Hi, we run the arrow-and-pot robot contest at fairs and school days, and we build our own field kit. We need a house robot: a compressed-air arrow thrower, driven by gamepad. One a year is enough. It works indoors on a flat, dry floor. The arrows are ours: 645 mm long, 107 g, balancing 420 mm from the tail. The shaft is 12 mm thick and hollow from the tail (10.3 mm bore, over 500 mm deep), the head is 44 mm thick, and three vanes reach 31 mm from the middle. The rack stands five of them head down on a ledge 190 mm above the floor, 200 mm apart. It is open toward the robot, and for 250 mm behind the arrows.

The robot should take all five within 5 seconds, then be able to throw them one after another within 3. Pots stand 4 to 9 m away, up to 50 degrees to either side, and it should get from any pot to any other in 2 seconds. It must drive in any direction at 1.5 m/s, because it lines up sideways along the rack. The crew also wants to check by eye, from behind, where each lane points.

At the start it must fit a box 1.2 m square and 1.05 m high. Two people lift it out of the van, so 30 kg at most without arrows. A show is up to 15 minutes and 80 throws, on one of our 22.2 V, 4 Ah packs and one fill from our 0.6 MPa compressor. Children stand close by: anyone at either side or behind must be able to stop it. Then the drives lose power, the firing air goes, and nothing restarts until someone means it to. We repair on site, so wheels and boards must come out with hand tools.

The designer's answer:

**What the pots and the rack ask for**

1. *The throw.* 9 m at 45° needs √(9.81 × 9) = 9.4 m/s, or ½ × 0.107 × 9.4² = 4.7 J per arrow.
2. *The launcher's load.* It is worst when level. Five arrows balance 438 mm ahead of the pivot: 5 × 1.05 N × 0.438 m = 2.3 N m. Five steel pipes add about 1.0 N m, which makes 3.3 N m.

**Threading five tails at once**

3. *Five pipes, not one.* The hollow tail invites a pipe inside it. A single pipe would have to be threaded four more times. At 430 mm and 500 mm/s that is 3.4 s, already over the 3 s for all five. So there are five stainless pipes, 10 × 1 mm, 200 mm apart, each with its own valve.
4. *No seal.* Air acts on the 10.3 mm bore, 83 mm². 4.7 J over 430 mm is 11 N, or 0.13 MPa before losses. The regulator is set up to 0.31 MPa. The gap round the pipe is π × 10.15 × 0.15 = 4.8 mm², a fifth of the 5.5 mm nose bore, so I accept the leak.
5. *A carriage that slides out.* Lanes fixed in the forward position would add 450 mm to a 1.0 m robot and break the start box. The lanes ride on two telescopic slides with 450 mm of travel, which clears the pipe noses by 20 mm. One belt drives them at 50 N and 500 mm/s: 25 W from a 35 W motor.
6. *Three pick-up heads between the lanes.* Two serve two lanes and one serves one. Air cylinders of 10 mm bore and 125 mm stroke pull with 66 mm² × 0.4 MPa = 26 N. Fingers swing behind the shafts, and the arrows fall back into V-notched rests, which folded fins part from each other.
7. *No pusher.* As the carriage returns, friction in the 90° notches carries each tail onto its pipe: 1.05 N × √2 × 0.3 = 0.45 N. The firing valves vent the pipes at rest, so no air cushion resists.

**Aiming without shuffling the wheels**

8. *A turret, not a turning base.* One degree of heading error is 157 mm at 9 m, and roller wheels slip. The turret turns 60° each way on a 300 mm turntable bearing. A 20-tooth pinion runs on a fixed 248-tooth ring, 12.4:1. The drawn tooth play is 0.32 mm at 186 mm radius: 0.1°, or 15 mm at 9 m. Slots in the turntable set the mesh.
9. *Slew torque.* About 17 kg at 0.4 m gives 2.7 kg m². The rated 14 N m accelerates it at 5.2 rad/s², so 100° at 90°/s takes about 1.4 s. The motor gives 1.13 N m at 186 rpm: 22 W of 35 W. Rubber buffers stop a lug at 62°.
10. *Elevation by a belt on an arc.* Held to its current limit of 1.2 A, the gearmotor gives about 2 N m at most, too little to lift 3.3 N m directly. A printed arc of 125 mm radius and a 16-tooth pulley add 9.9:1, for 20 N m at peak and 10 N m rated. A level screw sets the loading position, and a printed block stops the arc at 71°.
11. *A stiff boom.* All five pipes stand on one 20 × 20 × 1.5 tube. While arrows are loaded, the level screw holds it near its right end, and twist lowers the farthest empty pipe's tip by 0.7 mm. A 15 × 15 × 1 tube would give 2.3 mm and use up nearly all of the 2.4 mm that the tapered noses can catch.
12. *Sights.* Front beads top out at 860 mm, and sliders on rear forks sit at 880 to 905 mm. The line over both falls 7 to 9° toward the pots.

**Sideways along the rack**

13. *Four omni wheels on the diagonals.* Two driven wheels with castors can't move sideways. 350 rpm on 100 mm wheels is 1.83 m/s along a diagonal, the slowest direction. Two wheels at 1.8 N m push with 72 N, or 2.6 m/s² when loaded.
14. *Balance.* With the carriage out, about 4 kg sits 0.7 m ahead: 27 N m. Tower, bottles and boards, about 6.5 kg at 0.34 m behind, return 22 N m. The wheels stand 303 mm ahead of the centre, so it doesn't tip.

**Air and current for a whole show**

15. *Eight 2 L drink bottles.* Five throws take about 1 L of free air and the pick-up about 0.5 L, so 16 loads need 24 L. From 0.6 down to the heads' 0.4 MPa, 16 L releases 32 L. Six bottles would release just 24 L. A steel tank of 16 L with a 2 mm wall weighs about 5.6 kg; the bottles weigh 0.44 kg.
16. *Stopping.* Three buttons in series, one at each side of the turret and one at its rear, drop the drive relay and a dump valve upstream of both regulators. Only the start button restores them.
17. *Battery.* 250 W for 0.25 h is 63 Wh, from a pack of 89 Wh.
18. *Leads and hoses.* The turret turns only 120° in all, so the base leads go through a 30 mm grommet on its axis and twist; no slip ring is needed. The carriage's hose and leads hang in a loop from a spring reel.

**A light frame from bare tube**

19. Most of the frame is 10 × 10 × 1, 15 × 15 × 1 and 15 × 20 × 1.5 aluminium tube. M3 bolts through bare tube are held to 600 N, half of what dents a 1 mm wall. M4 and M5 bolts that clamp hollow tube get crush sleeves. Four crossed beams on eight solid posts carry the slew bearing.

**Making one robot**

At one a year nothing repays a mould.
- Frame: 6063 tube, sawn and drilled in jigs.
- Metal plates and sheet parts: laser-cut aluminium, some bent; bearing seats reamed.
- Slew ring: 7075, laser-cut and hobbed. Shafts and pinion: turned C45, the pinion's teeth hobbed.
- Arc rim, wedges, clips and sights: printed PETG, each with a flat side for the bed.
- Deck, fins and walls: PP sheet. Rests and neck plates: MDF.
- Bought: motors, bearings, wheels, slides, belts, cylinders, valves, bottles, sensors.

**Assembly and service**

1. Lower base frame with its posts, then the wheel modules.
2. Beam grid with gear and bearing, upper frame, board tray, skirts.
3. Turntable with drives, slides and cross tubes.
4. Carriage, then the belt clamp's keeper.
5. Launcher, its pipes dowelled in a gauge; elevation drive.
6. Tower, shelf, bottles, sights, battery.

The base boards drop out on a tray with four screws. A wheel module lifts out once the bolted upper deck and its two tubes are off and the module's lower bolts are out.

**Check against the brief**

- Start box: met; 1,026 × 1,003 × 925 mm over the encoder guard, rear stop knob and sights, and 1,088 mm long when the fingers have no air and point forward.
- Mass, 30 kg: 27 kg by estimate with the bottles and no elevation brake; to be weighed with the tanks and the brake.
- Arrow and rack: the sizes fit, if the arrows stand no more than 170 mm ahead of the carriage's front beam. Farther out, the vanes foul the rear rests. The fingers then reach about 185 mm behind the arrows, inside the 250 mm that is open. With the arrows nearer than 106 mm, they would reach past it.
- Five arrows in 5 s: about 2.5 s from the axis speeds; to be tested.
- Five throws in 3 s: about 0.1 s of travel each; valve and regulator recovery to be tested.
- 4 to 9 m: pressure in hand; to be tested.
- 50° each side: met, 60°. Any pot to any other in 2 s: 1.4 s calculated; to be tested.
- 1.5 m/s: 1.83 m/s calculated in the slowest direction; to be tested.
- Aim by eye: met, one sight per lane.
- 80 throws: 24 L of 32 L by estimate; to be tested. 15 minutes: 63 of 89 Wh by estimate; to be tested.
- Stop from both sides and behind: met in layout only while the turret faces ahead. The buttons turn with it, and at 60° the side that the arrows point to has none within reach, so two more must join the chain near the turret's front corners. The circuit is to be tested. The bottles stay charged.
- Hand-tool repair: met for wheels and boards.

Still open: threading relies on 0.45 N of friction, and a low vane has to bend aside on its guide. Whether that force is enough has to be measured; if not, the carriage needs a pusher. No axis has a brake. A stop can let the launcher sink onto a hand, so before release the elevation needs a brake that grips without current and can be released by hand, to free anyone caught; how far the base and turret run on has to be tested. The bottles work right up to their 0.6 MPa rating, where the relief valve opens. A worn one can burst beside a child, so aluminium tanks of 16 L in all, approved for compressed air at 0.6 MPa or more, must replace them before the first show. Whether they and the brake keep within the 3 kg that the mass limit leaves has to be checked. The model still has the bottles and no elevation brake. The current limits, with valves and logic, add up to 44 A against a 30 A main fuse, so all drives pulling their limits at once near full speed can blow it. The controllers must be programmed to keep the total within the 25 A that the pack can give continuously before the robot is handed over.

design.py (build123d, millimetres) builds the pieces and their assembly, and ends with product, the parts list, where each made piece names the folder of its shop programs. Its other words: bodies: what moves as one, the first standing still; joins: how the copies of a body hold; joints: a tree, each at 0 in the pose drawn; stops: copies that meet at the end of a range; couples: gears, screws, belts and cables; rolls: how it runs on the floor; cables: drawn only; order: each copy with the way it comes from, and how far; show: about six seconds of the product at work; along: threaded on before the wire is fixed; yearly: how many are made in a year; spec: the ratings, loads, sizes and flows of such a product; drives: what moves each axis; tools: tool points with their payload; tolerances: datums, sizes and fits that matter, by piece. Part 1 of 5:

FILE: design.py
"""Five-lane pneumatic arrow-throwing contest robot: omni base, slewing turret, sliding carriage, launcher and tank tower."""

import math
from collections import defaultdict
from contextlib import contextmanager
from functools import cache

from build123d import *


# ---------------------------------------------------------------- Sizes
# Everything above the slew bearing is measured in the turret's axes: x across, y to the rear, z from the floor.


def both(*sizes):
    return [side * size for size in sizes for side in (-1, 1)]


def polar(radius, angle):
    return radius * math.cos(math.radians(angle)), radius * math.sin(math.radians(angle))


SLEW, SLEW_LIMIT = -38, 60
ELEVATION, ELEVATION_LIMIT = 46, 70
CARRIAGE_TRAVEL, HEAD_STROKE, FINGER_SWING = 450, 125, 90

# Stock: tubes are width, height and wall
SLIM, BEAM, RAIL_TUBE, FLAT_TUBE, RUNNER, BOOM = (10, 10, 1), (15, 15, 1), (15, 20, 1.5), (30, 15, 1.5), (20, 20, 1), (20, 20, 1.5)
SHEET, PLATE = 2, 4
FLUTE_THICK, FLUTE_WALL, FLUTE_PITCH, FLUTES = 4, 0.8, 8, 8
FLUTE_WIDTH = FLUTES * FLUTE_PITCH + FLUTE_WALL
M3, M4, M5, RIVET, PILOT = 3.4, 4.5, 5.5, 3.3, 2.3
M3_HEAD, M5_HEAD = 6.5, 10  # a screw's head goes through the near wall of a tube or flute and bears on the far one
SLEEVES = {4: 7, 5: 8}  # outside diameters of the crush sleeves round the M4 and M5 bolts through tubes
SLEEVE_WALL = 1.3
G18 = 9.73  # G1/8 air port
LEAD_IN, PRESS = 0.4, 0.01
EDGE_BREAK = 0.3  # routed on the large plates, and filed by hand on the square ends of the tubes, inside and out
SCREW_LENGTHS = (6, 8, 10, 12, 16, 20, 25, 30, 35, 40, 45, 50)

# Base: an octagon on two levels of tube; the wheel axes lie on its diagonals
FLAT, CORNER, INNER = 361, 474, 380
LOW, HIGH, AXLE = 20, 110, 50
SIDE_Y, CORNER_Y, INNER_Y = FLAT - 5, CORNER - 5, INNER - 5
DECK_RIVETS, OUTER_BOLTS, INNER_BOLTS = both(185, 280), both(20), both(45)
MAIN_X, STRAP_X = both(100), both(112)
WHEEL_Y, WHEEL_WIDTH, ROLLERS, ROLLER_ROW, WHEEL_BOLT_R = 410, 38, 8, 10, 14.5
WHEEL_SHAFT_Y, WHEEL_SET_SCREW = 386, 9
SKIRT_FOOT, SKIRT_LEAN, SKIRT_HALF, SKIRT_SHOULDER, SKIRT_DROP = (387, 5), 20, 297, 52, 28
WIDE_WEDGES, NARROW_WEDGES, WEDGE_PITCH, WEDGE_TOP = both(181), both(78), 26, 34
WEDGE_FIXINGS = [x + step for x in WIDE_WEDGES for step in both(WEDGE_PITCH / 2)] + NARROW_WEDGES
SKIRT_SCREW = 1.5 * FLUTE_PITCH + FLUTE_WALL / 2
BRACKET_RIVETS, RANGER_SLOT, RANGER_Z = both(16), 55, 85
WALL_SENSOR_X, SENSOR_HOLES = -135, both(9)
RIVET_NUT, RIVET_NUT_HEAD = 5, 0.8
TRAY_Z, TRAY_BOLTS, TRAY_TIE_Y = LOW + 5 - RIVET_NUT_HEAD - SHEET, (135, 325), 100

# Gear motors: diameter, length, pilot, bolt circle, thread
LARGE_MOTOR, SMALL_MOTOR, MOTOR_SHAFT, SHAFT_FLAT = (42, 110, 25, 35, 4), (36, 105, 22, 28, 3), 22, 3.5
ENCODER_EARS = both(19)
F688, F6800 = (8, 16), (10, 19)  # flanged ball bearings: bore and outside
F688_SEAT, F6800_SEAT = F688[1] - PRESS, F6800[1] - PRESS  # reamed for a light press fit; the journals are k5, drawn at their nominal size

# Slew
MODULE, RING_TEETH, PINION_TEETH, BACKLASH = 1.5, 248, 20, 0.16
GEAR_Z, GEAR_THICK, RING_BORE, RING_IN_R, RING_OUT_R = 105, 6, 240, 127, 143
MAIN_Z = GEAR_Z - PLATE - RAIL_TUBE[1] / 2
CROSS_BEAM_Z = MAIN_Z - RAIL_TUBE[1]
COVER_THICK, COVER_RIVETS = 1.5, (122, 236)
GEAR_DOWEL, GEAR_PLAY, MESH_SET = 4, 0.05, 1
GEAR_DOWELS = [polar((RING_BORE - GEAR_DOWEL - GEAR_PLAY) / 2, angle) for angle in (45, 165, 285)]
BEAM_BOLTS = [(x, y) for x in MAIN_X for y in both(math.sqrt(RING_IN_R**2 - MAIN_X[1] ** 2))]
GEAR_BOLTS = [polar(RING_IN_R, angle) for angle in range(0, 360, 90)]
TABLE_BOLTS = [polar(RING_OUT_R, angle) for angle in range(45, 360, 90)]
PINION_ANGLE = 66.5
PINION_AT = polar(MODULE * (RING_TEETH + PINION_TEETH) / 2, PINION_ANGLE)
PINION_Z, PINION_WIDTH, PINION_HIGH, PINION_SET_SCREW = 104.5, 7.5, 16.5, 12
INDEX_AT, GROMMET = (-70, -164), 30
LUG_R, LUG_WIDE, LUG_LONG, LUG_HIGH, LUG_SCREWS = 220, 20, 30, 16, both(9.5)
BUFFER_D, BUFFER_LONG, BUFFER_ANGLE, STOP_BLOCK_HIGH = 25, 20, SLEW_LIMIT + 2, 20
TABLE_Z, TABLE_THICK = 123, 5

# Turret frame
FRAME_Z = 148  # the rails and cross tubes lie on this level
SPINE_X, TABLE_FIXINGS = both(132.5), both(125)
NOSE_Y, TOWER_X = -480, both(295)
CROSS_Y = FRONT_CROSS, _, REAR_CROSS = 155, 290, 460
POST_Y = FRONT_POST, MID_POST, REAR_POST = [y + 7.5 + SHEET + 5 for y in CROSS_Y]
CROSS_Z = FRAME_Z + 7.5
INNER_SIDE, OUTER_SIDE, DRIVE_POST = 424, 483, 430
SIDE_Z = FRAME_Z - 5
GUSSET_REACH = 35
VALVE_Y = 400
CLIP_UNDER_TUBE, CLIP_UNDER_SPINE, LOOM_CLIP_BOLTS, LOOM_CLIP_DEEP, LOOM_CLIP_WALL = -84, 245, both(34), 14, 3
SPINE_BOLTS, RAIL_BOLTS = [*TABLE_FIXINGS, *CROSS_Y, VALVE_Y], [NOSE_Y, *TABLE_FIXINGS]

# Carriage drive
SLIDE_FROM, SLIDE_TO, SLIDE_Z, SLIDE_SCREWS = -490, 110, 163, (-440, -190, 60)
DRIVE_Y, SADDLE_Z, SADDLE_BOLTS = 60, 143, [(x, y) for x in both(42) for y in both(12)]
PULLEY_TEETH, PULLEY_OUTSIDE, BELT_WIDTH = 16, 24.3, 10
# HTD 5M, 3.8 over its teeth. The cord lies above the lands, the round teeth have their middles below them.
BELT_PITCH, BELT_BACK, BELT_CORD, TOOTH_D, TOOTH_SUNK, GROOVE_D = 5, 1.7, 0.57, 3, 0.6, 3.3
PULLEY_Z, PULLEY_MID, PULLEY_SET_SCREW = 146, 13.5, 3.5
BELT_Z = PULLEY_Z + PULLEY_MID
TAKE_UP = 4  # the length of the slots that tension the belts
CLAMP_BOLTS, CLAMP_FRONT, CLAMP_TEETH, CLAMP_FOOT = (2, 25), -12, 6, BELT_Z - BELT_WIDTH / 2 - 0.3
HOME_SENSOR_X = -70

# Carriage
LANES = [200 * k for k in range(-2, 3)]
DIVIDERS = [x + 100 for x in LANES[:-1]]
HEADS = {-300: (-1, 1), -100: (1,), 300: (-1, 1)}  # each pick-up head and the sides on which it has a finger
POST_SPREAD, CORNER_POST = 31, 469
PAIRED_POSTS = [x + step for x in DIVIDERS for step in both(POST_SPREAD)]
FRONT_BEAM, REAR_BEAM, BEAM_HALF = -350, -5, 478
DECK_Z, DECK_THICK, RUNNER_X = 175, 1, both(166)
BEAM_Z = DECK_Z + DECK_THICK + 7.5
DECK_BOLTS, MID_DECK_BOLTS = both(240, 440), both(50)
PIPE_Z, ARROW_D = 204, 12
REST_BOLTS, REST_EYE, STRIP_TOP = both(11), (15.5, 217), 296
STRIP_RUN, STRIP_RISE = 100 - POST_SPREAD - REST_EYE[0], STRIP_TOP - REST_EYE[1]
CLIP_Z, CLIP_SCREWS, CLIP_REACH = (206, 323), both(7), 19
WALL_X, WALL_BOLTS, WALL_TOP, WALL_RAIL_Z = 464, (-320, -40), 435, 410
WALL_BOLT_Z = WALL_RAIL_Z + SKIRT_SCREW
FIN_BOLTS, FIN_TOP = (255, 280), 495
JUNCTION_HOLES, PILOT_VALVES, PILOT_VALVE_HOLES = both(13), [(-112, -250), (-88, -250)], both(18)
PILOT_REGULATOR, HOSE_TIE_Y = (-100, -140), -70
BEAM_TIES, HEAD_TIE_Z = (-230, -152, 35, 230), 318

# Pick-up heads. The rack holds the arrows head down, 170 ahead of the front beam at most, so that their vanes fall behind the rear rests
ROD_D, ROD_WALL, ROD_PLAY = 8, 1, 0.15
ROD_Z, ROD_X, GUIDE_SCREWS, LATTICE_FOOT = 420, both(16), (410, 430), 380
GUIDE_Y, GUIDE_THICK, HEAD_Y, HEAD_THICK, HEAD_FLANGE = -395, 15, -418, 24, 6
ACTUATOR_X, ACTUATOR_LONG, ACTUATOR_SCREWS, ACTUATOR_TOP = 27, 38, (406, 422), 428
FINGER_Y, FINGER_LONG, FINGER_SCREWS = HEAD_Y - HEAD_THICK - 24, 115, both(5.5)

# Launcher, measured from its pivot with the pipes level
PIVOT_Y, PIVOT_Z, PIPE_D, PIPE_WALL = 230, 180, 10, 1
PIPE_RISE, PIPE_LONG, PIPE_SOCKET, NOSE_LONG = PIPE_Z - PIVOT_Z, 436, 14, 16
PIPE_FOOT, COLLAR_FACE, ARROW_LONG, ARROW_RUN = PIPE_SOCKET - 10, -18, 645, 450
PIPE_TIP = PIPE_FOOT - PIPE_LONG - NOSE_LONG
ROOT_SCREWS, COLLAR_SCREWS = both(10.5), [(x, PIPE_RISE + 9) for x in both(9)]
ROOT_DOWEL, ROOT_DOWELS = 3, [(-12.5, 6), (12.5, -6)]
LEVEL_X, LEVEL_SPREAD, LEVEL_THICK = 342, 11, 6
LEVEL_BOLTS = [(LEVEL_X + x, y) for x in both(LEVEL_SPREAD) for y in both(5)]
LEVEL_SCREW, LEVEL_SENSOR_X = (LEVEL_X - LEVEL_SPREAD, FRONT_CROSS - PIVOT_Y), LEVEL_X + LEVEL_SPREAD
BOOM_FROM, BOOM_TO, STUB_BOLTS, HUB_BOLTS = -478, 440, (-468, -448), (420, 432)
PIVOT_PLATE_BOLTS, GUARD_POST = (215, 240, 265), 200
GUARD_Z = 184
ARC_X, ARC_WIDTH, CHEEK = 456.5, 15, 3
ARC_R, ARC_HALF, ARC_NOSE = 125, 65, 20
CHEEK_EDGE = [(14, 0), (10, ARC_R - 15)]  # the rear edge of a cheek's arm
ARC_STOP_ANGLE, ARC_STOP_WIDE, ARC_STOP_SEAT = ELEVATION_LIMIT + 1, 26, 15
ARC_STOP_LIP, ARC_STOP_DROP = 4, 6
HUB_SCREWS = [polar(19, angle) for angle in range(45, 360, 90)]
RIM_BOLTS, SPOKE_BOLTS = [polar(113, 90 + angle) for angle in both(8, 48)], (40, 88)
TONGUE_TIP, TONGUE_THICK, GRIP_AT = 80, 10, 90.2
GRIP_BOLTS = [(x, y) for x in both(BELT_PITCH) for y in both(BELT_WIDTH / 2 + 1.6)]
GRIPPED_BACK = BELT_BACK - 0.2  # the belt's back, squeezed under a grip
DRIVE_R, DRIVE_ANGLE, IDLER_D, IDLER_SPREAD, IDLER_GAP, IDLER_SLOT = 190, 57, 24, 10, 0.5, 6
IDLER_R = ARC_R + BELT_BACK + IDLER_GAP + IDLER_D / 2
from_pivot = lambda radius, angle: (PIVOT_Y + polar(radius, angle)[0], PIVOT_Z + polar(radius, angle)[1])
DRIVE_AT = from_pivot(DRIVE_R, DRIVE_ANGLE)
IDLERS = [from_pivot(IDLER_R, DRIVE_ANGLE + angle) for angle in both(IDLER_SPREAD)]
STANDOFFS = [polar(26, angle) for angle in (0, 120, 240)]
STAY_POST, STAY_TOP, STAY_FOOT = 340, 326, 445
STAY_MID = STAY_TOP + (SIDE_Z - STAY_TOP) * (STAY_POST - MID_POST) / (STAY_FOOT - MID_POST)
PLATE_BOLT, PLATE_TIE, STANDOFF_LONG, PLATE_GAP = 350, (356, 368), 55, 35
GUSSET_RIVETS = [(MID_POST, 165), (STAY_POST, 190), (STAY_POST, 165), (MID_POST + 5, SIDE_Z), (STAY_POST + 5, SIDE_Z)]

# Air valves on the turret behind the fins
FIRING_VALVES, REGULATOR_X, DUMP_X, VALVE_SCREWS, PORT_Z = (-225, -155, -85, 170, 255), 5, 85, both(10), 178
VALVE_BAR_BOLTS = SPINE_X + [x + step for x in (*FIRING_VALVES, REGULATOR_X, DUMP_X) for step in VALVE_SCREWS]

# Tower
SHELF_Z, CAGE_LOW, CAGE_TOP = 419, 575, 816
SHELF_RIVETS, SHELF_HOLE, SHELF_OPENING = both(90, 270), (25, 425), (80, 50, 12)
LOOM_X, LOOM_TIES, SIDE_STAY_Z = TOWER_X[0] + 4, (250, 320), (205, 385)
REAR_STAY_TOP, REAR_STAY_FOOT = 400, 470
SHELF_BAR_TIES, INLINE_PLUG_X, MOTOR_TIE_X, STAY_TIE, SIDE_TUBE_TIE = (310, 345, 392), 358, 305, 205, 400
SLEW_PLUG = Plane((152, 262, 322), x_dir=(0, 1, 0), z_dir=(2, 0, 5))  # it hangs in the slew motor's lead
CENTRE_RAIL, CENTRE_POST_Y, OUTRIGGER, BRACE_Z = 75, 309, 368, (592, 800)
BOTTLE_ROWS, BOTTLE_TIERS, BOTTLE_LONG, WRAP_R, NECK_BOLTS = both(66), (630, 750), 298, 60, both(11)
SIGHT_TOP, PRONG, SIGHT_HOLES, SLIDER_Z = 925, 5, both(7), (880, 905, 892, 905, 880)
MID_SIGHT_Y, BEAD_Y, OUTER_SIGHT_SCREWS = 424, 286, (452, 468)
STOP_Y, STOP_Z, STOP_BOLTS, PANEL = 183, 798, both(11), 6
REAR_STOP_BOLTS, REAR_STOP_TILT = (452, 470), 30
HAND_VALVES, HAND_VALVE_X, HAND_VALVE_SCREWS = (232, 345), 14, [(-6.5, -14), (6.5, 14)]
GAUGE_BOLTS, GAUGE_TILT = (272, 292), 50
RADIO_BOLTS, REEL_X = (682, 704), -87

# Boards: sizes along x and y, then the middle of each socket
BOARD_THICK, BOARD_HOLE_INSET, STANDOFF = 1.6, 4.5, 10
DRIVER, CONTROLLER, VALVE_BOARD, POWER_BOARD = (100, 70), (130, 80), (100, 60), (64, 150)
DRIVER_SOCKETS = {"supply": (0, -28), "motor 1": (-26, -28), "motor 2": (26, -28), "signal": (0, 29)}
CONTROLLER_SOCKETS = {
    **{f"port {k + 1}": (20 * k - 44, -33) for k in range(4)}, "link": (42, -33), "sensor 1": (57, 12), "sensor 2": (57, -12),
    **{name: (-57, 14 * k - 21) for k, name in enumerate(("switch 1", "switch 2", "switch 3", "stop"))},
    "driver 1": (-41, 33), "driver 2": (-16, 33), "valves": (12, 33), "supply": (42, 33),
}  # fmt: skip
COIL_COLUMNS = [9 * k for k in range(-4, 5)]
VALVE_SOCKETS = {**{f"valve {k + 1}": (x, 23) for k, x in enumerate(COIL_COLUMNS[:5])}, "heads": (sum(COIL_COLUMNS[5:7]) / 2, 23), "fingers": (sum(COIL_COLUMNS[7:]) / 2, 23),
                 "signal": (-26, -23), "regulator": (2, -23), "supply": (28, -23)}  # fmt: skip
POWER_SOCKETS = {"battery": (0, 66), "contact": (-18, 26), "logic": (18, 47), "stops": (25, 37), "start": (25, 28), "coil": (25, 19), "dump": (25, 10), "sense": (24, -10),
                 **{name: (6, -18 - 11 * k) for k, name in enumerate(("base 1", "base 2", "driver 1", "driver 2", "valves"))}}  # fmt: skip
# Each board with its size, its place and its turn
BASE_BOARDS = [("Motor driver", DRIVER, (-42, 190), -90), ("Motor driver", DRIVER, (42, 190), 90), ("Controller", CONTROLLER, (0, 290), 0)]
SHELF_BOARDS = [("Motor driver", DRIVER, (-85, 345), 0), ("Motor driver", DRIVER, (-85, 425), 0), ("Controller", CONTROLLER, (-210, 370), 0),
                ("Valve board", VALVE_BOARD, (25, 345), 0), ("Power board", POWER_BOARD, (208, 380), 0)]  # fmt: skip
START_AT, START_D = (82, 446), 16
RELAY_AT, CONVERTER_AT, BOX_EARS = (128, 328), (132, 425), both(36)
BATTERY_AT, BATTERY_LIP, HOLDER_EARS = (266, 390), 30, both(52)

UP, DOWN, LEFT, RIGHT, FRONT, BACK = (0, 0, 1), (0, 0, -1), (-1, 0, 0), (1, 0, 0), (0, -1, 0), (0, 1, 0)
SIDES = [Rot(0, 0, 90 * k) for k in range(4)]
CORNERS = [Rot(0, 0, 45 + 90 * k) for k in range(4)]
TURRET = Rot(0, 0, SLEW)
LAUNCHER = Pos(0, PIVOT_Y, PIVOT_Z) * Rot(-ELEVATION, 0, 0)
BARRELS = TURRET * LAUNCHER

# ---------------------------------------------------------------- Features
ORIGIN = (0, 0, 0)


def facing(point, way, across=None):
    return Location(Plane(point, x_dir=across, z_dir=way))


def block(x0, x1, y0, y1, z0, z1, mode=Mode.ADD):
    with Locations(((x0 + x1) / 2, (y0 + y1) / 2, (z0 + z1) / 2)):
        Box(abs(x1 - x0), abs(y1 - y0), abs(z1 - z0), mode=mode)


def boss(d, length, way, *points, mode=Mode.ADD):
    with Locations(*[facing(point, way) for point in points]):
        Cylinder(d / 2, length, align=(Align.CENTER, Align.CENTER, Align.MIN), mode=mode)


def drill(d, depth, way, *points):
    boss(d, depth, way, *points, mode=Mode.SUBTRACT)


def lead_in(d, way, *points):
    """Chamfers the mouths of holes that run in along way."""
    with Locations(*[facing(point, way) for point in points]):
        Cone(d / 2 + LEAD_IN, d / 2, LEAD_IN, align=(Align.CENTER, Align.CENTER, Align.MIN), mode=Mode.SUBTRACT)


def circles(d, *points, mode=Mode.SUBTRACT):
    with Locations(*points):
        Circle(d / 2, mode=mode)


def outline(*points, radius=0):
    """A polygon with rounded corners."""
    with BuildSketch() as shape:
        with BuildLine():
            Polyline(*points, close=True)
        make_face()
        if radius:
            fillet(shape.vertices(), radius)
    face = shape.sketch.face()
    return face if face.normal_at().Z > 0 else -face


def window(*points, radius=2):
    add(outline(*points, radius=radius), mode=Mode.SUBTRACT)


def lattice(a, b, c, d, web, radius=1):
    """Four windows that leave a cross between the corners a, b, c and d."""
    corners = [Vector(p) for p in (a, b, c, d)]
    centre = Edge.make_line(corners[0], corners[2]).find_intersection_points(Edge.make_line(corners[1], corners[3]))[0]
    for p, q in zip(corners, corners[1:] + corners[:1]):
        sides = (q - centre).length, (p - centre).length, (p - q).length
        middle = (p * sides[0] + q * sides[1] + centre * sides[2]) / sum(sides)
        shrink = 1 - web / 2 / ((q - p).cross(centre - p).length / sum(sides))
        window(*[middle + (corner - middle) * shrink for corner in (p, q, centre)], radius=radius)


def turned(*points, mode=Mode.ADD):
    """Revolves a profile of radii and heights about z."""
    revolve(Plane.XZ * outline(*points), Axis.Z, mode=mode)


def hexagon(flats, z0, z1, mode=Mode.ADD):
    with BuildSketch(Plane.XY.offset(z0)) as shape:
        RegularPolygon(flats / 2, 6, major_radius=False)
    extrude(shape.sketch, z1 - z0, mode=mode)


def bent_section(points, thickness, radius):
    """The section of a bent sheet from the points of its middle line."""
    with BuildSketch() as shape:
        with BuildLine() as line:
            FilletPolyline(*points, radius=radius + thickness / 2)
        path = line.wire()
        left, right = (path.offset_2d(thickness / 2, side=side, closed=False) for side in (Side.LEFT, Side.RIGHT))
        ends = [Edge.make_line(p, min((right @ 0, right @ 1), key=lambda q: (q - p).length)) for p in (left @ 0, left @ 1)]
        add(Face(Wire([*left.edges(), *right.edges(), *ends])))
    return shape.sketch


def tube(size, axis, start, end, *rows, mitred=False, sleeved=()):
    """A square tube along an axis, with rows of holes through it: their direction, diameter and places.
    A sleeved row, given by its thread and places, stands upright and is opened in the top wall for crush sleeves."""
    width, height, wall = size
    along = {"x": Vector(RIGHT), "y": Vector(BACK), "z": Vector(UP)}
    spare = width / 2 * mitred
    with BuildPart() as piece:
        with BuildSketch(Plane(along[axis] * (start - spare), x_dir=BACK if axis == "x" else LEFT, z_dir=along[axis])):
            Rectangle(width, height)
            Rectangle(width - 2 * wall, height - 2 * wall, mode=Mode.SUBTRACT)
        extrude(amount=end - start + 2 * spare)
        if mitred:
            split(bisect_by=Plane((start, 0, 0), z_dir=(1, 1, 0)))
            split(bisect_by=Plane((end, 0, 0), z_dir=(-1, 1, 0)))
        else:
            rims = piece.edges().group_by(Axis(ORIGIN, along[axis]))
            chamfer(rims[0] + rims[-1], EDGE_BREAK)
        for way, d, places in rows:
            drill(d, 40, along[way], *[along[axis] * place - along[way] * 20 for place in places])
        for thread, places in sleeved:
            for d, way in ((thread + 0.5, DOWN), (SLEEVES[thread] + 0.1, UP)):
                drill(d, height, way, *[along[axis] * place for place in places])
    return piece.part


def fluted_section():
    """Twin-wall polycarbonate, across its flutes."""
    with BuildSketch() as shape:
        Rectangle(FLUTE_WIDTH, FLUTE_THICK, align=Align.MIN)
        with Locations((FLUTE_WIDTH / 2, FLUTE_THICK / 2)), GridLocations(FLUTE_PITCH, 1, FLUTES, 1):
            Rectangle(FLUTE_PITCH - FLUTE_WALL, FLUTE_THICK - 2 * FLUTE_WALL, mode=Mode.SUBTRACT)
        with Locations((FLUTE_WIDTH / 2, FLUTE_THICK / 2)), GridLocations(FLUTE_PITCH, FLUTE_THICK, FLUTES - 1, 2):
            Rectangle(FLUTE_WALL, 0.4, mode=Mode.SUBTRACT)  # both faces sink over each web
    return shape.sketch


def gear_outline(teeth):
    """Involute teeth of 20 degrees; the first one points along x."""
    pitch = MODULE * teeth / 2
    base, root, tip = pitch * math.cos(math.radians(20)), pitch - 1.25 * MODULE, pitch + MODULE
    involute = lambda r: math.degrees(math.sqrt(max(r / base, 1) ** 2 - 1) - math.acos(min(base / r, 1)))
    half = lambda r: 90 / teeth - math.degrees(BACKLASH / 2 / pitch) + involute(pitch) - involute(r)
    foot, step, edges = max(base, root), 360 / teeth, []
    radii = foot, (foot + tip) / 2, tip
    for middle in (k * step for k in range(teeth)):
        rising, falling = [polar(r, middle - half(r)) for r in radii], [polar(r, middle + half(r)) for r in radii]
        gap = polar(root, middle + half(foot)), polar(root, middle + step - half(foot))
        edges += [Edge.make_three_point_arc(*rising), Edge.make_line(rising[2], falling[2]), Edge.make_three_point_arc(*falling[::-1]), Edge.make_line(*gap)]
        if foot > root:
            edges += [Edge.make_line(falling[0], gap[0]), Edge.make_line(gap[1], polar(foot, middle + step - half(foot)))]
    return Face(Wire(edges))


def board_holes(size):
    """A long board has a third pair in its middle."""
    rows = both(size[1] / 2 - BOARD_HOLE_INSET) + [0] * (size[1] > 140)
    return [(x, y) for x in both(size[0] / 2 - BOARD_HOLE_INSET) for y in rows]


def on_board(at, turn, point):
    return tuple(Vector(at) + Vector(point).rotate(Axis.Z, turn))[:2]


def standoff_places(boards):
    return [on_board(at, turn, hole) for _, size, at, turn in boards for hole in board_holes(size)]


def board_windows(boards):
    for _, size, at, turn in boards:
        with Locations(at):
            RectangleRounded(size[0] - 24, size[1] - 24, 6, rotation=turn, mode=Mode.SUBTRACT)


def motor_holes(motor):
    return [polar(motor[3] / 2, angle) for angle in range(45, 360, 90)]


def motor_seat(motor, at=(0, 0)):
    circles(motor[2] + 0.3, at)
    circles({3: M3, 4: M4}[motor[4]], *[(at[0] + x, at[1] + y) for x, y in motor_holes(motor)])


# ---------------------------------------------------------------- Standard parts
@cache
def make_screw(d, length):
    """ISO 7380 button head."""
    head, high, key = {3: (5.7, 1.65, 2), 4: (7.6, 2.2, 2.5), 5: (9.5, 2.75, 3)}[d]
    with BuildPart() as screw:
        with BuildSketch(Plane.XZ):
            with BuildLine():
                Polyline((0.6 * key, high), (0, high), (0, -length), (d / 2, -length), (d / 2, 0), (head / 2, 0), (head / 2, 0.15 * high))
                RadiusArc((head / 2, 0.15 * high), (0.6 * key, high), -0.55 * head)
            make_face()
        revolve(axis=Axis.Z)
        hexagon(key, 0.4 * high, high, Mode.SUBTRACT)
    return screw.part


@cache
def make_cap_screw(d, length):
    """ISO 4762 socket head, where button heads aren't sold that long."""
    head, key = {3: (5.5, 2.5), 4: (7, 3)}[d]
    with BuildPart() as screw:
        turned((0, -length), (d / 2, -length), (d / 2, 0), (head / 2, 0), (head / 2, d), (0, d))
        hexagon(key, d * 0.45, d, Mode.SUBTRACT)
    return screw.part


HEX_HEAD = 2.8


@cache
def make_hexagon_bolt(length):
    """ISO 4017 M4."""
    with BuildPart() as screw:
        hexagon(7, 0, HEX_HEAD)
        boss(4, length, DOWN, ORIGIN)
    return screw.part


@cache
def make_plain_nut(d, flats, high):
    with BuildPart() as nut:
        hexagon(flats, 0, high)
        drill(d, high, UP, ORIGIN)
    return nut.part


@cache
def make_clinch_nut():
    with BuildPart() as nut:
        turned((1.5, -0.9), (2.1, -0.9), (2.1, 0), (3.15, 0), (3.15, 1.5), (1.5, 1.5))
    return nut.part


@cache
def make_rivet_nut():
    """As set in a wall of 1 mm that starts at z = 0."""
    r = RIVET_NUT / 2
    with BuildPart() as nut:
        turned((1.5, -RIVET_NUT_HEAD), (3.75, -RIVET_NUT_HEAD), (3.75, 0), (r, 0), (r, 1), (3.4, 1), (3.4, 2), (r, 2.4), (r, 6.5), (1.5, 6.5))
    return nut.part


@cache
def make_dowel(d, length):
    with BuildPart() as pin:
        boss(d, length, UP, ORIGIN)
        chamfer(pin.edges().filter_by(GeomType.CIRCLE), d / 10)
    return pin.part


@cache
def make_nut(d):
    """ISO 10511 nylon-insert nut."""
    flats, body, high = {3: (5.5, 2.4, 4), 4: (7, 3.2, 5), 5: (8, 4.7, 6.2)}[d]
    with BuildPart() as nut:
        hexagon(flats, 0, body)
        boss(0.94 * flats, high, UP, ORIGIN)
        drill(d, high, UP, ORIGIN)
    return nut.part


@cache
def make_tapping_screw(length):
    with BuildPart() as screw:
        turned((0, -length), (0.3, -length), (1.45, 2.3 - length), (1.45, 0), (2.75, 0), (2.75, 1.4), (1.8, 2.4), (0, 2.4))
        block(-1.4, 1.4, -0.35, 0.35, 1.2, 2.4, Mode.SUBTRACT)
        block(-0.35, 0.35, -1.4, 1.4, 1.2, 2.4, Mode.SUBTRACT)
    return screw.part


@cache
def make_rivet(grip):
    """Blind rivet of 3.2 mm, as set."""
    with BuildPart() as rivet:
        turned((0.8, -grip - 2), (2.2, -grip - 2), (2.2, -grip), (1.6, -grip), (1.6, 0), (3.2, 0), (2.4, 0.9), (0.8, 0.9))
    return rivet.part


@cache
def make_set_screw():
    with BuildPart() as screw:
        turned((0, -5), (1.5, -5), (2, -4.5), (2, 0), (0, 0))
        hexagon(2, -2, 0, Mode.SUBTRACT)
    return screw.part


@cache
def make_bush(outside, bore, z0, z1):
    with BuildPart() as bush:
        turned((bore / 2, z0), (outside / 2, z0), (outside / 2, z1), (bore / 2, z1))
    return bush.part


WASHER = 0.8


def make_large_washer():
    return make_bush(9, 3.2, 0, WASHER)


@cache
def make_outer_ring(bore, outside):
    """Of a flanged ball bearing, 5 wide; the flange bears on z = 0."""
    with BuildPart() as ring:
        race = bore / 2 + 1.4
        turned((race, -4), (outside / 2, -4), (outside / 2, 0), (outside / 2 + 1, 0), (outside / 2 + 1, 1), (race, 1))
    return ring.part


def make_inner_ring(bore):
    return make_bush(bore + 2.7, bore, -4, 1)


@cache
def make_motor(motor):
    """Planetary gear motor; its face lies on z = 0."""
    d, length, pilot, _, thread = motor
    with BuildPart() as case:
        r = d / 2
        turned((0, -length), (r - 2, -length), (r - 1, 1 - length), (r - 1, 14 - length), (r - 0.4, 14 - length), (r - 0.4, -40), (r, -40), (r, 0), (pilot / 2, 0), (pilot / 2, 2), (4.05, 2), (4.05, -10), (0, -10))
        drill(thread, 10, DOWN, *motor_holes(motor))
    return case.part


@cache
def make_motor_shaft():
    with BuildPart() as shaft:
        boss(7.98, MOTOR_SHAFT + 9.9, UP, (0, 0, -9.9))
        block(SHAFT_FLAT, 5, -4, 4, 4, MOTOR_SHAFT, Mode.SUBTRACT)
    return shaft.part


@cache
def make_encoder():
    with BuildPart() as case:
        with BuildSketch():
            with Locations((0, 4)):
                RectangleRounded(29, 38, 7)
        extrude(amount=9)
        with BuildSketch():
            SlotCenterToCenter(2 * ENCODER_EARS[1], 8)
        extrude(amount=2)
        drill(14.2, 9, UP, ORIGIN)
        drill(M3, 2, UP, *[(x, 0) for x in ENCODER_EARS])
    return case.part


def pulley_teeth(z0):
    r = PULLEY_OUTSIDE / 2
    turned((0, z0), (15.5, z0), (15.5, z0 + 1), (r, z0 + 1), (r, z0 + 12), (15.5, z0 + 12), (15.5, z0 + 13), (0, z0 + 13))
    drill(TOOTH_D, 11, UP, *[(*polar(r - TOOTH_SUNK, k * 360 / PULLEY_TEETH), z0 + 1) for k in range(PULLEY_TEETH)])


@cache
def make_pulley():
    with BuildPart() as pulley:
        boss(18, 7, UP, ORIGIN)
        pulley_teeth(7)
        drill(8, 20, UP, ORIGIN)
        drill(4, 9, RIGHT, (0, 0, PULLEY_SET_SCREW))
    return pulley.part


@cache
def make_tee():
    """Push-in branch tee for 8 mm hose, with an R1/8 stem."""
    with BuildPart() as tee:
        boss(G18, 22, UP, (0, 0, -6))
        hexagon(13, 0, 6)
        boss(14, 36, RIGHT, (-18, 0, 16))
        drill(8, 36, RIGHT, (-18, 0, 16))
        drill(6, 22, UP, (0, 0, -6))
    return tee.part


@cache
def make_elbow():
    """Push-in elbow for 8 mm hose, with an R1/8 stem."""
    with BuildPart() as elbow:
        boss(G18, 18, UP, (0, 0, -6))
        hexagon(13, 0, 4)
        boss(14, 26, RIGHT, (-7, 0, 12))
        drill(8, 23, RIGHT, (-4, 0, 12))
        drill(6, 18, UP, (0, 0, -6))
    return elbow.part


ADAPTER_LONG, FORK_SPREAD, TANK_FORK_SPREAD = 14, both(4), both(7)


@cache
def make_adapter(stem, hose, *ports):
    """A plug-in reducer or Y; its stem goes into a push-in port at z = 0."""
    with BuildPart() as adapter:
        boss(stem, 6, DOWN, ORIGIN)
        with BuildSketch():
            SlotOverall(max(stem, hose + 3) + 2 * ports[-1] + 0.5, max(stem, hose + 3))
        extrude(amount=ADAPTER_LONG)
        drill(hose, 9, DOWN, *[(x, 0, ADAPTER_LONG) for x in ports])
    return adapter.part


TIE_BAND = 0.9
LOOM_TIE, BEAM_TIE, POST_TIE = (18, 24), (15, 25), (10, 17)  # width and height of the loops


@cache
def make_cable_tie(wide, high):
    """Drawn tight: it bears on a post or sheet along y = 0."""
    with BuildPart() as band:
        with BuildSketch():
            for grow, mode in ((TIE_BAND, Mode.ADD), (0, Mode.SUBTRACT)):
                with BuildSketch(mode=Mode.PRIVATE) as loop:
                    with Locations((0, high / 2)):
                        Rectangle(wide + 2 * grow, high + 2 * grow)
                    fillet(loop.vertices().group_by(Axis.Y)[-1], 3 + grow)
                add(loop.sketch, mode=mode)
        extrude(amount=1.5, both=True)
        block(-2.5, 2.5, high, high + 4, -2.5, 2.5)
    return band.part


MOTOR_CAN, LEAD_ROOM = SMALL_MOTOR[0] - 0.8, 5


@cache
def make_motor_tie():
    """Round a motor's can and the lead that lies on it."""
    with BuildPart() as band:
        with BuildSketch(), Locations((0, LEAD_ROOM / 2)):
            SlotCenterToCenter(LEAD_ROOM, MOTOR_CAN + 2 * TIE_BAND, rotation=90)
            SlotCenterToCenter(LEAD_ROOM, MOTOR_CAN, rotation=90, mode=Mode.SUBTRACT)
        extrude(amount=1.5, both=True)
        block(-MOTOR_CAN / 2 - 4, -MOTOR_CAN / 2, 0, LEAD_ROOM, -2.5, 2.5)
    return band.part


PLUG_THICK = BEAM_TIE[1] - BEAM[0]


@cache
def make_inline_plug():
    with BuildPart() as plug:
        with BuildSketch():
            RectangleRounded(BEAM_TIE[0], PLUG_THICK, 3)
        extrude(amount=20, both=True)
        chamfer(plug.edges().group_by(Axis.Z)[0] + plug.edges().group_by(Axis.Z)[-1], 1)
        with BuildSketch():
            RectangleRounded(20, 20, 3)
            RectangleRounded(BEAM_TIE[0] - 1, PLUG_THICK - 1, 2.5, mode=Mode.SUBTRACT)
        extrude(amount=0.5, both=True, mode=Mode.SUBTRACT)
        drill(6, 40, UP, (0, 0, -20))
    return plug.part


def crush_sleeve(size, thread=4):
    """Stands on the inside of a tube's bottom wall and ends flush with its top, where z is 0."""
    return make_bush(SLEEVES[thread], SLEEVES[thread] - 2 * SLEEVE_WALL, size[2] - size[1], 0)


def make_beam_sleeve():
    return crush_sleeve(BEAM)


def make_rail_sleeve():
    return crush_sleeve(RAIL_TUBE)


def make_runner_sleeve():
    return crush_sleeve(RUNNER)


def make_nose_sleeve():
    return crush_sleeve(FLAT_TUBE)


def make_idler_post_sleeve():
    return crush_sleeve(FLAT_TUBE, 5)


def optical_sensor(lens, way):
    with BuildPart() as sensor:
        with BuildSketch():
            RectangleRounded(28, 12, 2)
            circles(M3, *[(x, 0) for x in SENSOR_HOLES])
        extrude(amount=8)
        boss(6, 1.5, way, lens)
    return sensor.part


@cache
def make_photo_sensor():
    return optical_sensor((0, 0, 8), UP)


@cache
def make_wall_sensor():
    return optical_sensor((0, 6, 4), BACK)


@cache
def make_sensor_pad():
    with BuildPart() as pad:
        with BuildSketch():
            RectangleRounded(32, 16, 3)
            circles(M3, *[(x, 0) for x in SENSOR_HOLES])
            circles(7, (0, 0))
        extrude(amount=CHEEK)
    return pad.part


def bare_board(size):
    with BuildPart() as board:
        with BuildSketch():
            RectangleRounded(*size, 2)
            circles(3.2, *board_holes(size))
        extrude(amount=BOARD_THICK)
    return board.part


@cache
def make_motor_driver():
    return bare_board(DRIVER)


@cache
def make_controller():
    return bare_board(CONTROLLER)


@cache
def make_valve_board():
    return bare_board(VALVE_BOARD)


@cache
def make_power_board():
    return bare_board(POWER_BOARD)


# ---------------------------------------------------------------- Base
SIDE_HALF = (CORNER - 10) * math.sqrt(2) - SIDE_Y
CORNER_RIVETS = [(side * (x - SIDE_Y) / math.sqrt(2), -(x + SIDE_Y) / math.sqrt(2)) for x in DECK_RIVETS[1::2] for side in (-1, 1)] + [(0, -CORNER_Y), (0, -INNER_Y)]


def base_rail(*rows):
    return tube(SLIM, "x", -SIDE_HALF, SIDE_HALF, ("z", RIVET, DECK_RIVETS), ("z", M3, MAIN_X), ("y", RIVET, STRAP_X + BRACKET_RIVETS), *rows, mitred=True)


@cache
def make_lower_base_rail():
    return base_rail(("z", RIVET, WEDGE_FIXINGS))


@cache
def make_upper_base_rail():
    return base_rail(("z", M3, [WALL_SENSOR_X + x for x in SENSOR_HOLES]))


@cache
def make_corner_tube():
    half = FLAT * math.sqrt(2) - CORNER_Y
    return tube(SLIM, "x", -half, half, ("z", RIVET, [0]), ("y", M3, OUTER_BOLTS), mitred=True)


@cache
def make_inner_tube():
    half = (FLAT - 10) * math.sqrt(2) - INNER_Y
    return tube(SLIM, "x", -half, half, ("z", RIVET, [0]), ("y", M3, INNER_BOLTS), mitred=True)


@cache
def make_corner_deck():
    reach = FLAT * math.sqrt(2)
    with BuildPart() as deck:
        with BuildSketch():
            add(outline((CORNER - reach, -CORNER), (reach - CORNER, -CORNER), (reach - INNER + 10, 10 - INNER), (INNER - 10 - reach, 10 - INNER), radius=2))
            window((-42, -454), (42, -454), (42, -404), (-42, -404), radius=4)
            for side in (-1, 1):
                window((side * 52, -386), (side * 104, -386), (side * 52, -438), radius=4)
            with Locations((0, -392)):
                SlotOverall(80, 10, mode=Mode.SUBTRACT)
            circles(RIVET, *CORNER_RIVETS)
        extrude(amount=SHEET)
    return deck.part


@cache
def make_motor_plate():
    with BuildPart() as plate:
        with BuildSketch():
            add(outline((-52, LOW - 4), (52, LOW - 4), (52, HIGH + 4), (-52, HIGH + 4), radius=3))
            motor_seat(LARGE_MOTOR, (0, AXLE))
            circles(M3, *[(x, z) for x in INNER_BOLTS for z in (LOW, HIGH)])
            window((-36, 78), (36, 78), (36, 104), (-36, 104), radius=5)
            for side in (-1, 1):
                window((side * 26, 30), (side * 44, 30), (side * 44, 70), (side * 26, 70), radius=5)
        extrude(amount=PLATE)
    return plate.part


@cache
def make_bearing_plate():
    with BuildPart() as plate:
        with BuildSketch():
            add(outline((-31, LOW - 4), (31, LOW - 4), (31, HIGH + 4), (-31, HIGH + 4), radius=3))
            circles(F688_SEAT, (0, AXLE))
            circles(3, *[(x, AXLE) for x in ENCODER_EARS])
            circles(M3, *[(x, z) for x in OUTER_BOLTS for z in (LOW, HIGH)])
            lattice((-27, 68), (27, 68), (27, 105), (-27, 105), 5, 2)
            window((-25, 27), (25, 27), (25, 36), (-25, 36), radius=3)
        extrude(amount=PLATE)
        lead_in(F688_SEAT, UP, (0, AXLE, 0))
        lead_in(F688_SEAT, DOWN, (0, AXLE, PLATE))
    return plate.part


WHEEL_SCREWS = [polar(WHEEL_BOLT_R, angle) for angle in (60, 180, 300)]


@cache
def make_wheel_shaft():
    flange, journal, end = WHEEL_Y - WHEEL_SHAFT_Y, CORNER - 15 - WHEEL_SHAFT_Y, CORNER - 1 - WHEEL_SHAFT_Y
    with BuildPart() as shaft:
        turned((4.3, 0), (8.5, 0), (9, 0.5), (9, flange - 4), (20, flange - 4), (20, flange), (5.98, flange), (5.98, flange + WHEEL_WIDTH - 1), (5, flange + WHEEL_WIDTH), (5, journal),
               (4, journal), (4, end - 0.5), (3.5, end), (0, end), (0, 23.3), (4, 21), (4, 0.3))  # fmt: skip
        drill(M4, 4, UP, *[(*at, flange - 4) for at in WHEEL_SCREWS])
        drill(4, 9, RIGHT, (0, 0, WHEEL_SET_SCREW))
    return shaft.part


ROLLER_R = AXLE - 9
ROLLER_ROWS = [Pos(0, 0, WHEEL_WIDTH / 2 + side * ROLLER_ROW) * Rot(0, 0, (side + 1) * 90 / ROLLERS) for side in (-1, 1)]


@cache
def make_omni_wheel():
    with BuildPart() as wheel:
        turned((6, 0), (20, 0), (22, 3), (30, 3), (32, 0), (44, 0), (46, 2), (46, 17), (36, 17), (36, 21), (46, 21), (46, 36), (44, 38), (32, 38), (30, 35), (22, 35), (20, 38), (6, 38))
        with Locations(*ROLLER_ROWS):
            add(make_bush(2 * ROLLER_R + 3, 2 * ROLLER_R - 3, -1.5, 1.5), mode=Mode.SUBTRACT)
            with PolarLocations(ROLLER_R + 1, ROLLERS):
                Box(21, 22, 19, mode=Mode.SUBTRACT)
        drill(4, 12, UP, *WHEEL_SCREWS)
    return wheel.part


@cache
def make_rollers():
    end = math.sqrt(AXLE**2 - 10.5**2)
    with BuildPart() as roller:
        with BuildSketch():
            with BuildLine():
                Polyline((end, 10.5), (ROLLER_R, 10.5), (ROLLER_R, -10.5), (end, -10.5))
                ThreePointArc((end, -10.5), (AXLE, 0), (end, 10.5))
            make_face()
        revolve(axis=Axis((ROLLER_R, 0, 0), BACK))
    with BuildPart() as row:
        add(make_bush(2 * ROLLER_R + 3, 2 * ROLLER_R - 3, -1.5, 1.5))
        with PolarLocations(0, ROLLERS):
            add(roller.part)
    return row.part


@cache
def make_feeler_post():
    with BuildPart() as post:
        turned((1.5, 0), (5, 0), (5, 34), (7, 34), (7, 39), (6, 40), (0, 40), (0, 12), (1.5, 12))
    return post.part


@cache
def make_main_beam():
    bolts = both(BEAM_BOLTS[1][1])
    with BuildPart() as beam:
        add(tube(RAIL_TUBE, "y", -FLAT, FLAT, ("z", M3, both(SIDE_Y)), ("z", M5, bolts), ("z", RIVET, both(*COVER_RIVETS)), sleeved=[(4, MAIN_X)]))
        drill(M5_HEAD, 10, DOWN, *[(0, y, 0) for y in bolts])
    return beam.part


@cache
def make_cross_beam():  # carries the main beams, and takes the turret's sideways moment to the side rails
    return tube(RAIL_TUBE, "x", -FLAT, FLAT, ("z", M3, both(SIDE_Y)), sleeved=[(4, MAIN_X)])


def spacer(length, d=7, thread=10):
    with BuildPart() as piece:
        boss(d, length, UP, ORIGIN)
        drill(3, thread, UP, ORIGIN)
        drill(3, thread, DOWN, (0, 0, length))
    return piece.part


@cache
def make_main_post():  # as wide as the tubes, so that it bears on their side walls
    return spacer(MAIN_Z - RAIL_TUBE[1] / 2 - (LOW + 15), SLIM[0], 14)


@cache
def make_cross_post():
    return spacer(CROSS_BEAM_Z - RAIL_TUBE[1] / 2 - (LOW + 5), SLIM[0], 14)


@cache
def make_beam_packer():
    with BuildPart() as packer:
        with BuildSketch():
            RectangleRounded(RAIL_TUBE[0], SLIM[0], 2)
            circles(M4, (0, 0))
        extrude(amount=PLATE)
    return packer.part


@cache
def make_drip_cover():  # keeps the slew gear's grease and wear off the motor drivers
    with BuildPart() as cover:
        with BuildSketch():
            with Locations((0, sum(COVER_RIVETS) / 2)):
                RectangleRounded(2 * MAIN_X[1] + RAIL_TUBE[0], COVER_RIVETS[1] - COVER_RIVETS[0] + 20, 4)
            circles(RIVET, *[(x, y) for x in MAIN_X for y in COVER_RIVETS])
        extrude(amount=COVER_THICK)
    return cover.part


@cache
def make_base_tie():
    with BuildPart() as bar:
        add(tube(SLIM, "y", -FLAT, FLAT, ("z", M3, both(SIDE_Y))))
        drill(RIVET_NUT + 0.1, SLIM[1], DOWN, *[(0, y) for y in TRAY_BOLTS])
    return bar.part


@cache
def make_base_strap():
    with BuildPart() as strap:
        with BuildSketch():
            RectangleRounded(10, HIGH - LOW + 10, 2)
            circles(RIVET, *[(0, y) for y in both((HIGH - LOW) / 2)])
        extrude(amount=SHEET)
    return strap.part


@cache
def make_base_tray():  # drops out from under the base with its boards; the leads from the turret lie on its tongue
    side = [(22, -22), (22, 112), (106, 126), (106, 336)]
    with BuildPart() as tray:
        with BuildSketch():
            add(outline(*side, *[(-x, y) for x, y in side[::-1]], radius=4))
            circles(M3, *[(x, y) for x in MAIN_X for y in TRAY_BOLTS], *[(x, TRAY_TIE_Y) for x in both((LOOM_TIE[0] + TIE_BAND) / 2)])
            circles(4.2, *standoff_places(BASE_BOARDS))
            board_windows(BASE_BOARDS)
        extrude(amount=SHEET)
    return tray.part


SKIRT_PLANE = Plane((0, -SKIRT_FOOT[0], SKIRT_FOOT[1]), x_dir=RIGHT, z_dir=(0, *polar(1, 180 - SKIRT_LEAN)))


@cache
def make_skirt():
    with BuildPart() as skirt:
        extrude(Plane.YZ * fluted_section(), SKIRT_HALF, both=True)
        for side in (-1, 1):
            corner = outline((side * (SKIRT_HALF - SKIRT_SHOULDER), FLUTE_WIDTH), (side * SKIRT_HALF, FLUTE_WIDTH), (side * SKIRT_HALF, FLUTE_WIDTH - SKIRT_DROP))
            extrude(corner, FLUTE_THICK, mode=Mode.SUBTRACT)
        for d, way in ((M3, DOWN), (M3_HEAD, UP)):
            drill(d, FLUTE_THICK, way, *[(x, SKIRT_SCREW, FLUTE_THICK / 2) for x in WEDGE_FIXINGS])
    return skirt.part


def wedge(fixings):
    """Holds a skirt at its slope; the origin lies on the floor under the middle of the rail."""
    foot, sole = SIDE_Y - SKIRT_FOOT[0], SKIRT_FOOT[1]
    top = foot + (WEDGE_TOP - sole) * math.tan(math.radians(SKIRT_LEAN))
    slope = Plane((0, foot, sole), x_dir=RIGHT, z_dir=SKIRT_PLANE.z_dir)
    with BuildPart() as piece:
        extrude(Plane.YZ * outline((foot, sole), (-5, sole), (-5, LOW + 5), (5, LOW + 5), (5, WEDGE_TOP), (top, WEDGE_TOP)), len(fixings) * WEDGE_PITCH / 2, both=True)
        split(bisect_by=Plane.XZ.offset(-foot - 1), keep=Keep.BOTTOM)
        drill(RIVET, 10, DOWN, *[(x, 0, WEDGE_TOP) for x in fixings])
        drill(PILOT, 11, -slope.z_dir, *[slope.from_local_coords((x, SKIRT_SCREW)) for x in fixings])
    return piece.part


@cache
def make_wide_wedge():
    return wedge(both(WEDGE_PITCH / 2))


@cache
def make_narrow_wedge():
    return wedge([0])


BRACKET_WING = 32
BRACKET_PLANE, BRACKET_SECTION = Plane.XY.offset(LOW - 5), [(-28, 1), (BRACKET_WING + 1, 1), (BRACKET_WING + 1, 80)]


@cache
def make_sensor_bracket():
    """Its flange is riveted inside both base rails; the slot in the wing sets the sensor's height."""
    with BuildPart() as bracket:
        extrude(BRACKET_PLANE * bent_section(BRACKET_SECTION, SHEET, SHEET), HIGH - LOW + 10, dir=UP)
        with BuildSketch(Plane.XZ):
            Rectangle(100, 300)
            lattice((-26, 28), (24, 28), (24, 72), (-26, 72), 5, 1.5)
            window((-22, 75), (22, 75), (22, 100), (-22, 100), radius=3)
            circles(RIVET, *[(x, z) for x in BRACKET_RIVETS for z in (LOW, HIGH)])
        extrude(amount=100, both=True, mode=Mode.INTERSECT)
        with BuildSketch(Plane.YZ.offset(BRACKET_WING)):
            with Locations((RANGER_SLOT, 72)):
                SlotCenterToCenter(56, M4, rotation=90)
        extrude(amount=SHEET, mode=Mode.SUBTRACT)
    return bracket.part


@cache
def make_distance_sensor():
    """Its origin lies between the two tapped holes in its side; the lens looks to the front."""
    with BuildPart() as sensor:
        block(-26, 0, -46, 8, -20, 20)
        chamfer(sensor.edges().filter_by(Axis.X), 3)
        boss(14, 2, FRONT, (-17, -46, 2))
        drill(4, 10, LEFT, *[(0, 0, z) for z in both(12)])
    return sensor.part

@cache
def make_slew_gear():  # 375 over the teeth
    with BuildPart() as gear:
        with BuildSketch():
            add(gear_outline(RING_TEETH))
            circles(RING_BORE - 16, (0, 0))
            circles(26, *[polar(163, 22.5 * (k + 0.5)) for k in range(16)])
            circles(M5, *BEAM_BOLTS, *GEAR_BOLTS)
            circles(GEAR_DOWEL - PRESS, *GEAR_DOWELS)  # three dowels centre it in the bearing's bore
            circles(6, INDEX_AT)
        extrude(amount=GEAR_THICK)
    return gear.part


@cache
def make_slew_inner_ring():
    with BuildPart() as ring:
        turned((RING_BORE / 2, 0), (134.5, 0), (134.5, 4), (136.5, 6), (134.5, 8), (134.5, 10), (RING_BORE / 2, 10))
        drill(5, 10, UP, *BEAM_BOLTS, *GEAR_BOLTS)
    return ring.part


@cache
def make_slew_outer_ring():
    with BuildPart() as ring:
        turned((135.5, 2), (150, 2), (150, 12), (135.5, 12), (135.5, 7.1), (136.6, 6), (135.5, 4.9))
        drill(5, 12, UP, *TABLE_BOLTS)
    return ring.part


def stop_place(side):
    """Where the turret's lug meets a buffer, turned so that x points along the buffer, away from the lug."""
    return Rot(0, 0, side * BUFFER_ANGLE) * Pos(0, -LUG_R, 0) * Rot(0, 0, 90 - 90 * side)


STOP_FACE = LUG_WIDE / 2 + BUFFER_LONG
STOP_MID = STOP_FACE + LUG_WIDE / 2


@cache
def make_gear_seat():  # lies between a main beam and the gear, and carries a slew stop; it is turned over for the other side
    on_ear = lambda x, y: (stop_place(1) * Pos(x, y)).position
    inner, outer, tip = MAIN_X[1] - 10, MAIN_X[1] + 10, -LUG_LONG / 2 - 2
    ear = [on_ear(STOP_FACE, 25), on_ear(STOP_FACE, tip), on_ear(STOP_FACE + LUG_WIDE + 2, tip)]
    with BuildPart() as seat:
        with BuildSketch():
            add(outline((inner, 90), (inner, -90), (outer, -90), *ear, (170, 0), (outer, 90), radius=2))
            window((outer + 2, -62), (156, -40), (152, -4), (outer + 2, 56), radius=4)
            circles(M5, *BEAM_BOLTS[2:], *[on_ear(STOP_MID, y) for y in LUG_SCREWS])
        extrude(amount=PLATE)
    return seat.part


def stop_bar(high):
    with BuildPart() as bar:
        block(-LUG_WIDE / 2, LUG_WIDE / 2, -LUG_LONG / 2, LUG_LONG / 2, 0, high)
        drill(5, high, UP, *[(0, y) for y in LUG_SCREWS])
    return bar.part


@cache
def make_stop_block():
    with BuildPart() as bar:
        add(stop_bar(STOP_BLOCK_HIGH))
        drill(6, LUG_WIDE, RIGHT, (-LUG_WIDE / 2, 0, BUFFER_D / 2))
    return bar.part


@cache
def make_stop_lug():
    return stop_bar(LUG_HIGH)


BUFFER_STUD = 18


@cache
def make_slew_buffer():  # stops the turret from full speed, 3.5 J and the motor's push, within 9 mm and 1050 N
    with BuildPart() as buffer:
        r = BUFFER_D / 2
        turned((0, -BUFFER_STUD), (3, -BUFFER_STUD), (3, 0), (r, 0), (r, BUFFER_LONG - 1), (r - 1, BUFFER_LONG), (0, BUFFER_LONG))
    return buffer.part


# ---------------------------------------------------------------- Turret
@cache
def make_turntable():
    x, y = PINION_AT
    tongue = [(LUG_WIDE / 2, -LUG_R - LUG_LONG / 2 - 3), (LUG_WIDE / 2, LUG_LONG / 2 - LUG_R + 5), (36, -178)]
    with BuildPart() as table:
        with BuildSketch():
            add(outline((-142, -140), (-96, -178), *[(-u, v) for u, v in tongue[::-1]], *tongue, (96, -178), (142, -140), (142, 140),
                        (x + 26, 165), (x + 26, y + 26), (x - 26, y + 26), (x - 40, 155), (-110, 155), (-142, 140), radius=6))  # fmt: skip
            window((-60, -126), (60, -126), (114, -62), (114, 22), (24, 22), (24, -24), (-24, -24), (-24, 22), (-114, 22), (-114, -62), radius=14)
            circles(GROMMET, (0, 0))
            for side in (-1, 1):
                window((side * 60, 36), (side * 114, 36), (side * 114, 66), (side * 60, 116), radius=8)
                window((side * 100, -116), (side * 118, -116), (side * 118, -142), (side * 100, -156), radius=4)
            window((-46, 94), (46, 94), (46, 128), (-46, 128), radius=8)
            circles(SMALL_MOTOR[0] + TAKE_UP + 2, (0, DRIVE_Y))
            motor_seat(SMALL_MOTOR, PINION_AT)
            with Locations(*TABLE_BOLTS):  # slid along these slots, the table sets the pinion's backlash
                SlotCenterToCenter(MESH_SET, M5, rotation=PINION_ANGLE, mode=Mode.SUBTRACT)
            circles(M5, *[(0, y - LUG_R) for y in LUG_SCREWS])
            circles(M4, *[(x, y) for x in SPINE_X for y in TABLE_FIXINGS])
            circles(M3, *[(x, DRIVE_Y + y) for x, y in SADDLE_BOLTS], *[(INDEX_AT[0] + x, INDEX_AT[1]) for x in SENSOR_HOLES])
            circles(7, INDEX_AT)
        extrude(amount=TABLE_THICK)
    return table.part


@cache
def make_grommet():
    r = GROMMET / 2
    with BuildPart() as grommet:
        turned((r - 3, -1), (r - 2, -2), (r + 3, -2), (r + 3, 0), (r, 0), (r, TABLE_THICK), (r + 3, TABLE_THICK), (r + 3, TABLE_THICK + 2), (r - 2, TABLE_THICK + 2), (r - 3, TABLE_THICK + 1))
    return grommet.part


@cache
def make_loom_clip():  # hangs under a tube, whose underside is z = 0
    wall, half = LOOM_CLIP_WALL, LOOM_CLIP_BOLTS[1] - 8
    side = [(half, -LOOM_CLIP_DEEP), (half, 0), (half + 13, 0), (half + 13, -wall), (half + wall, -wall), (half + wall, -LOOM_CLIP_DEEP - wall)]
    with BuildPart() as clip:
        extrude(Plane.XZ * outline(*side, *[(-x, z) for x, z in side[::-1]], radius=1), 5, both=True)
        drill(M3, wall, DOWN, *[(x, 0) for x in LOOM_CLIP_BOLTS])
    return clip.part


@cache
def make_slew_pinion():  # the floor of its bore seats on the end of the motor's shaft
    floor = TABLE_Z + TABLE_THICK - MOTOR_SHAFT - PINION_Z
    with BuildPart() as pinion:
        extrude(gear_outline(PINION_TEETH), PINION_WIDTH, dir=UP)
        turned((0, PINION_WIDTH), (9, PINION_WIDTH), (9, PINION_HIGH - 0.5), (8.5, PINION_HIGH), (0, PINION_HIGH))
        drill(5, floor, UP, ORIGIN)
        drill(8, PINION_HIGH - floor, UP, (0, 0, floor))
        lead_in(8, DOWN, (0, 0, PINION_HIGH))
        drill(4, 9, RIGHT, (0, 0, PINION_SET_SCREW))
    return pinion.part


SADDLE_FOOT = TABLE_Z + TABLE_THICK + SHEET / 2 - SADDLE_Z
SADDLE_SECTION = [(-50, SADDLE_FOOT), (-27, SADDLE_FOOT), (-27, SHEET / 2), (27, SHEET / 2), (27, SADDLE_FOOT), (50, SADDLE_FOOT)]


@cache
def make_motor_saddle():
    with BuildPart() as saddle:
        extrude(Plane.XZ * bent_section(SADDLE_SECTION, SHEET, SHEET), 22, both=True)
        drill(SMALL_MOTOR[2] + 0.3, SHEET, UP, ORIGIN)
        drill(M3, SHEET, UP, *motor_holes(SMALL_MOTOR))
        with BuildSketch(), Locations(*SADDLE_BOLTS):
            SlotCenterToCenter(TAKE_UP, M3, rotation=90)
        extrude(amount=-40, mode=Mode.SUBTRACT)
    return saddle.part


@cache
def make_spine():
    return tube(RAIL_TUBE, "y", -140, REAR_CROSS + 10, ("z", M3, [CLIP_UNDER_SPINE + y for y in LOOM_CLIP_BOLTS]), sleeved=[(4, SPINE_BOLTS)])


@cache
def make_right_rail_tube():
    screws = [(0, y, SLIDE_Z - FRAME_Z - 10) for y in SLIDE_SCREWS]
    with BuildPart() as rail:
        add(tube(RAIL_TUBE, "y", NOSE_Y - 15, 140, sleeved=[(4, RAIL_BOLTS)]))
        drill(M3, 10, RIGHT, *screws)
        drill(M3_HEAD, 10, LEFT, *screws)
    return rail.part


@cache
def make_left_rail_tube():
    return mirror(make_right_rail_tube(), Plane.YZ)


@cache
def make_nose_tube():
    return tube(FLAT_TUBE, "x", -140, 140, ("z", M3, [HOME_SENSOR_X + x for x in SENSOR_HOLES]), sleeved=[(4, SPINE_X), (5, [0])])


def cross_tube(*rows):
    feet = TOWER_X + both(TOWER_X[1] - GUSSET_REACH)
    return tube(BEAM, "x", -OUTER_SIDE - 5, OUTER_SIDE + 5, ("z", M3, [-OUTER_SIDE, INNER_SIDE, OUTER_SIDE]), ("y", M3, feet), *rows, sleeved=[(4, SPINE_X)])


@cache
def make_front_cross_tube():
    upright = [CLIP_UNDER_TUBE + x for x in LOOM_CLIP_BOLTS] + [LEVEL_SENSOR_X + x for x in SENSOR_HOLES]
    return cross_tube(("y", M3, [x + step for x in LANES for step in REST_BOLTS]), ("z", M3, upright))


@cache
def make_mid_cross_tube():
    return cross_tube(("y", M3, [DRIVE_POST, DRIVE_POST - GUSSET_REACH]), ("z", M3, [ARC_X]))


@cache
def make_rear_cross_tube():
    return cross_tube(("y", M3, [REAR_STAY_FOOT]))
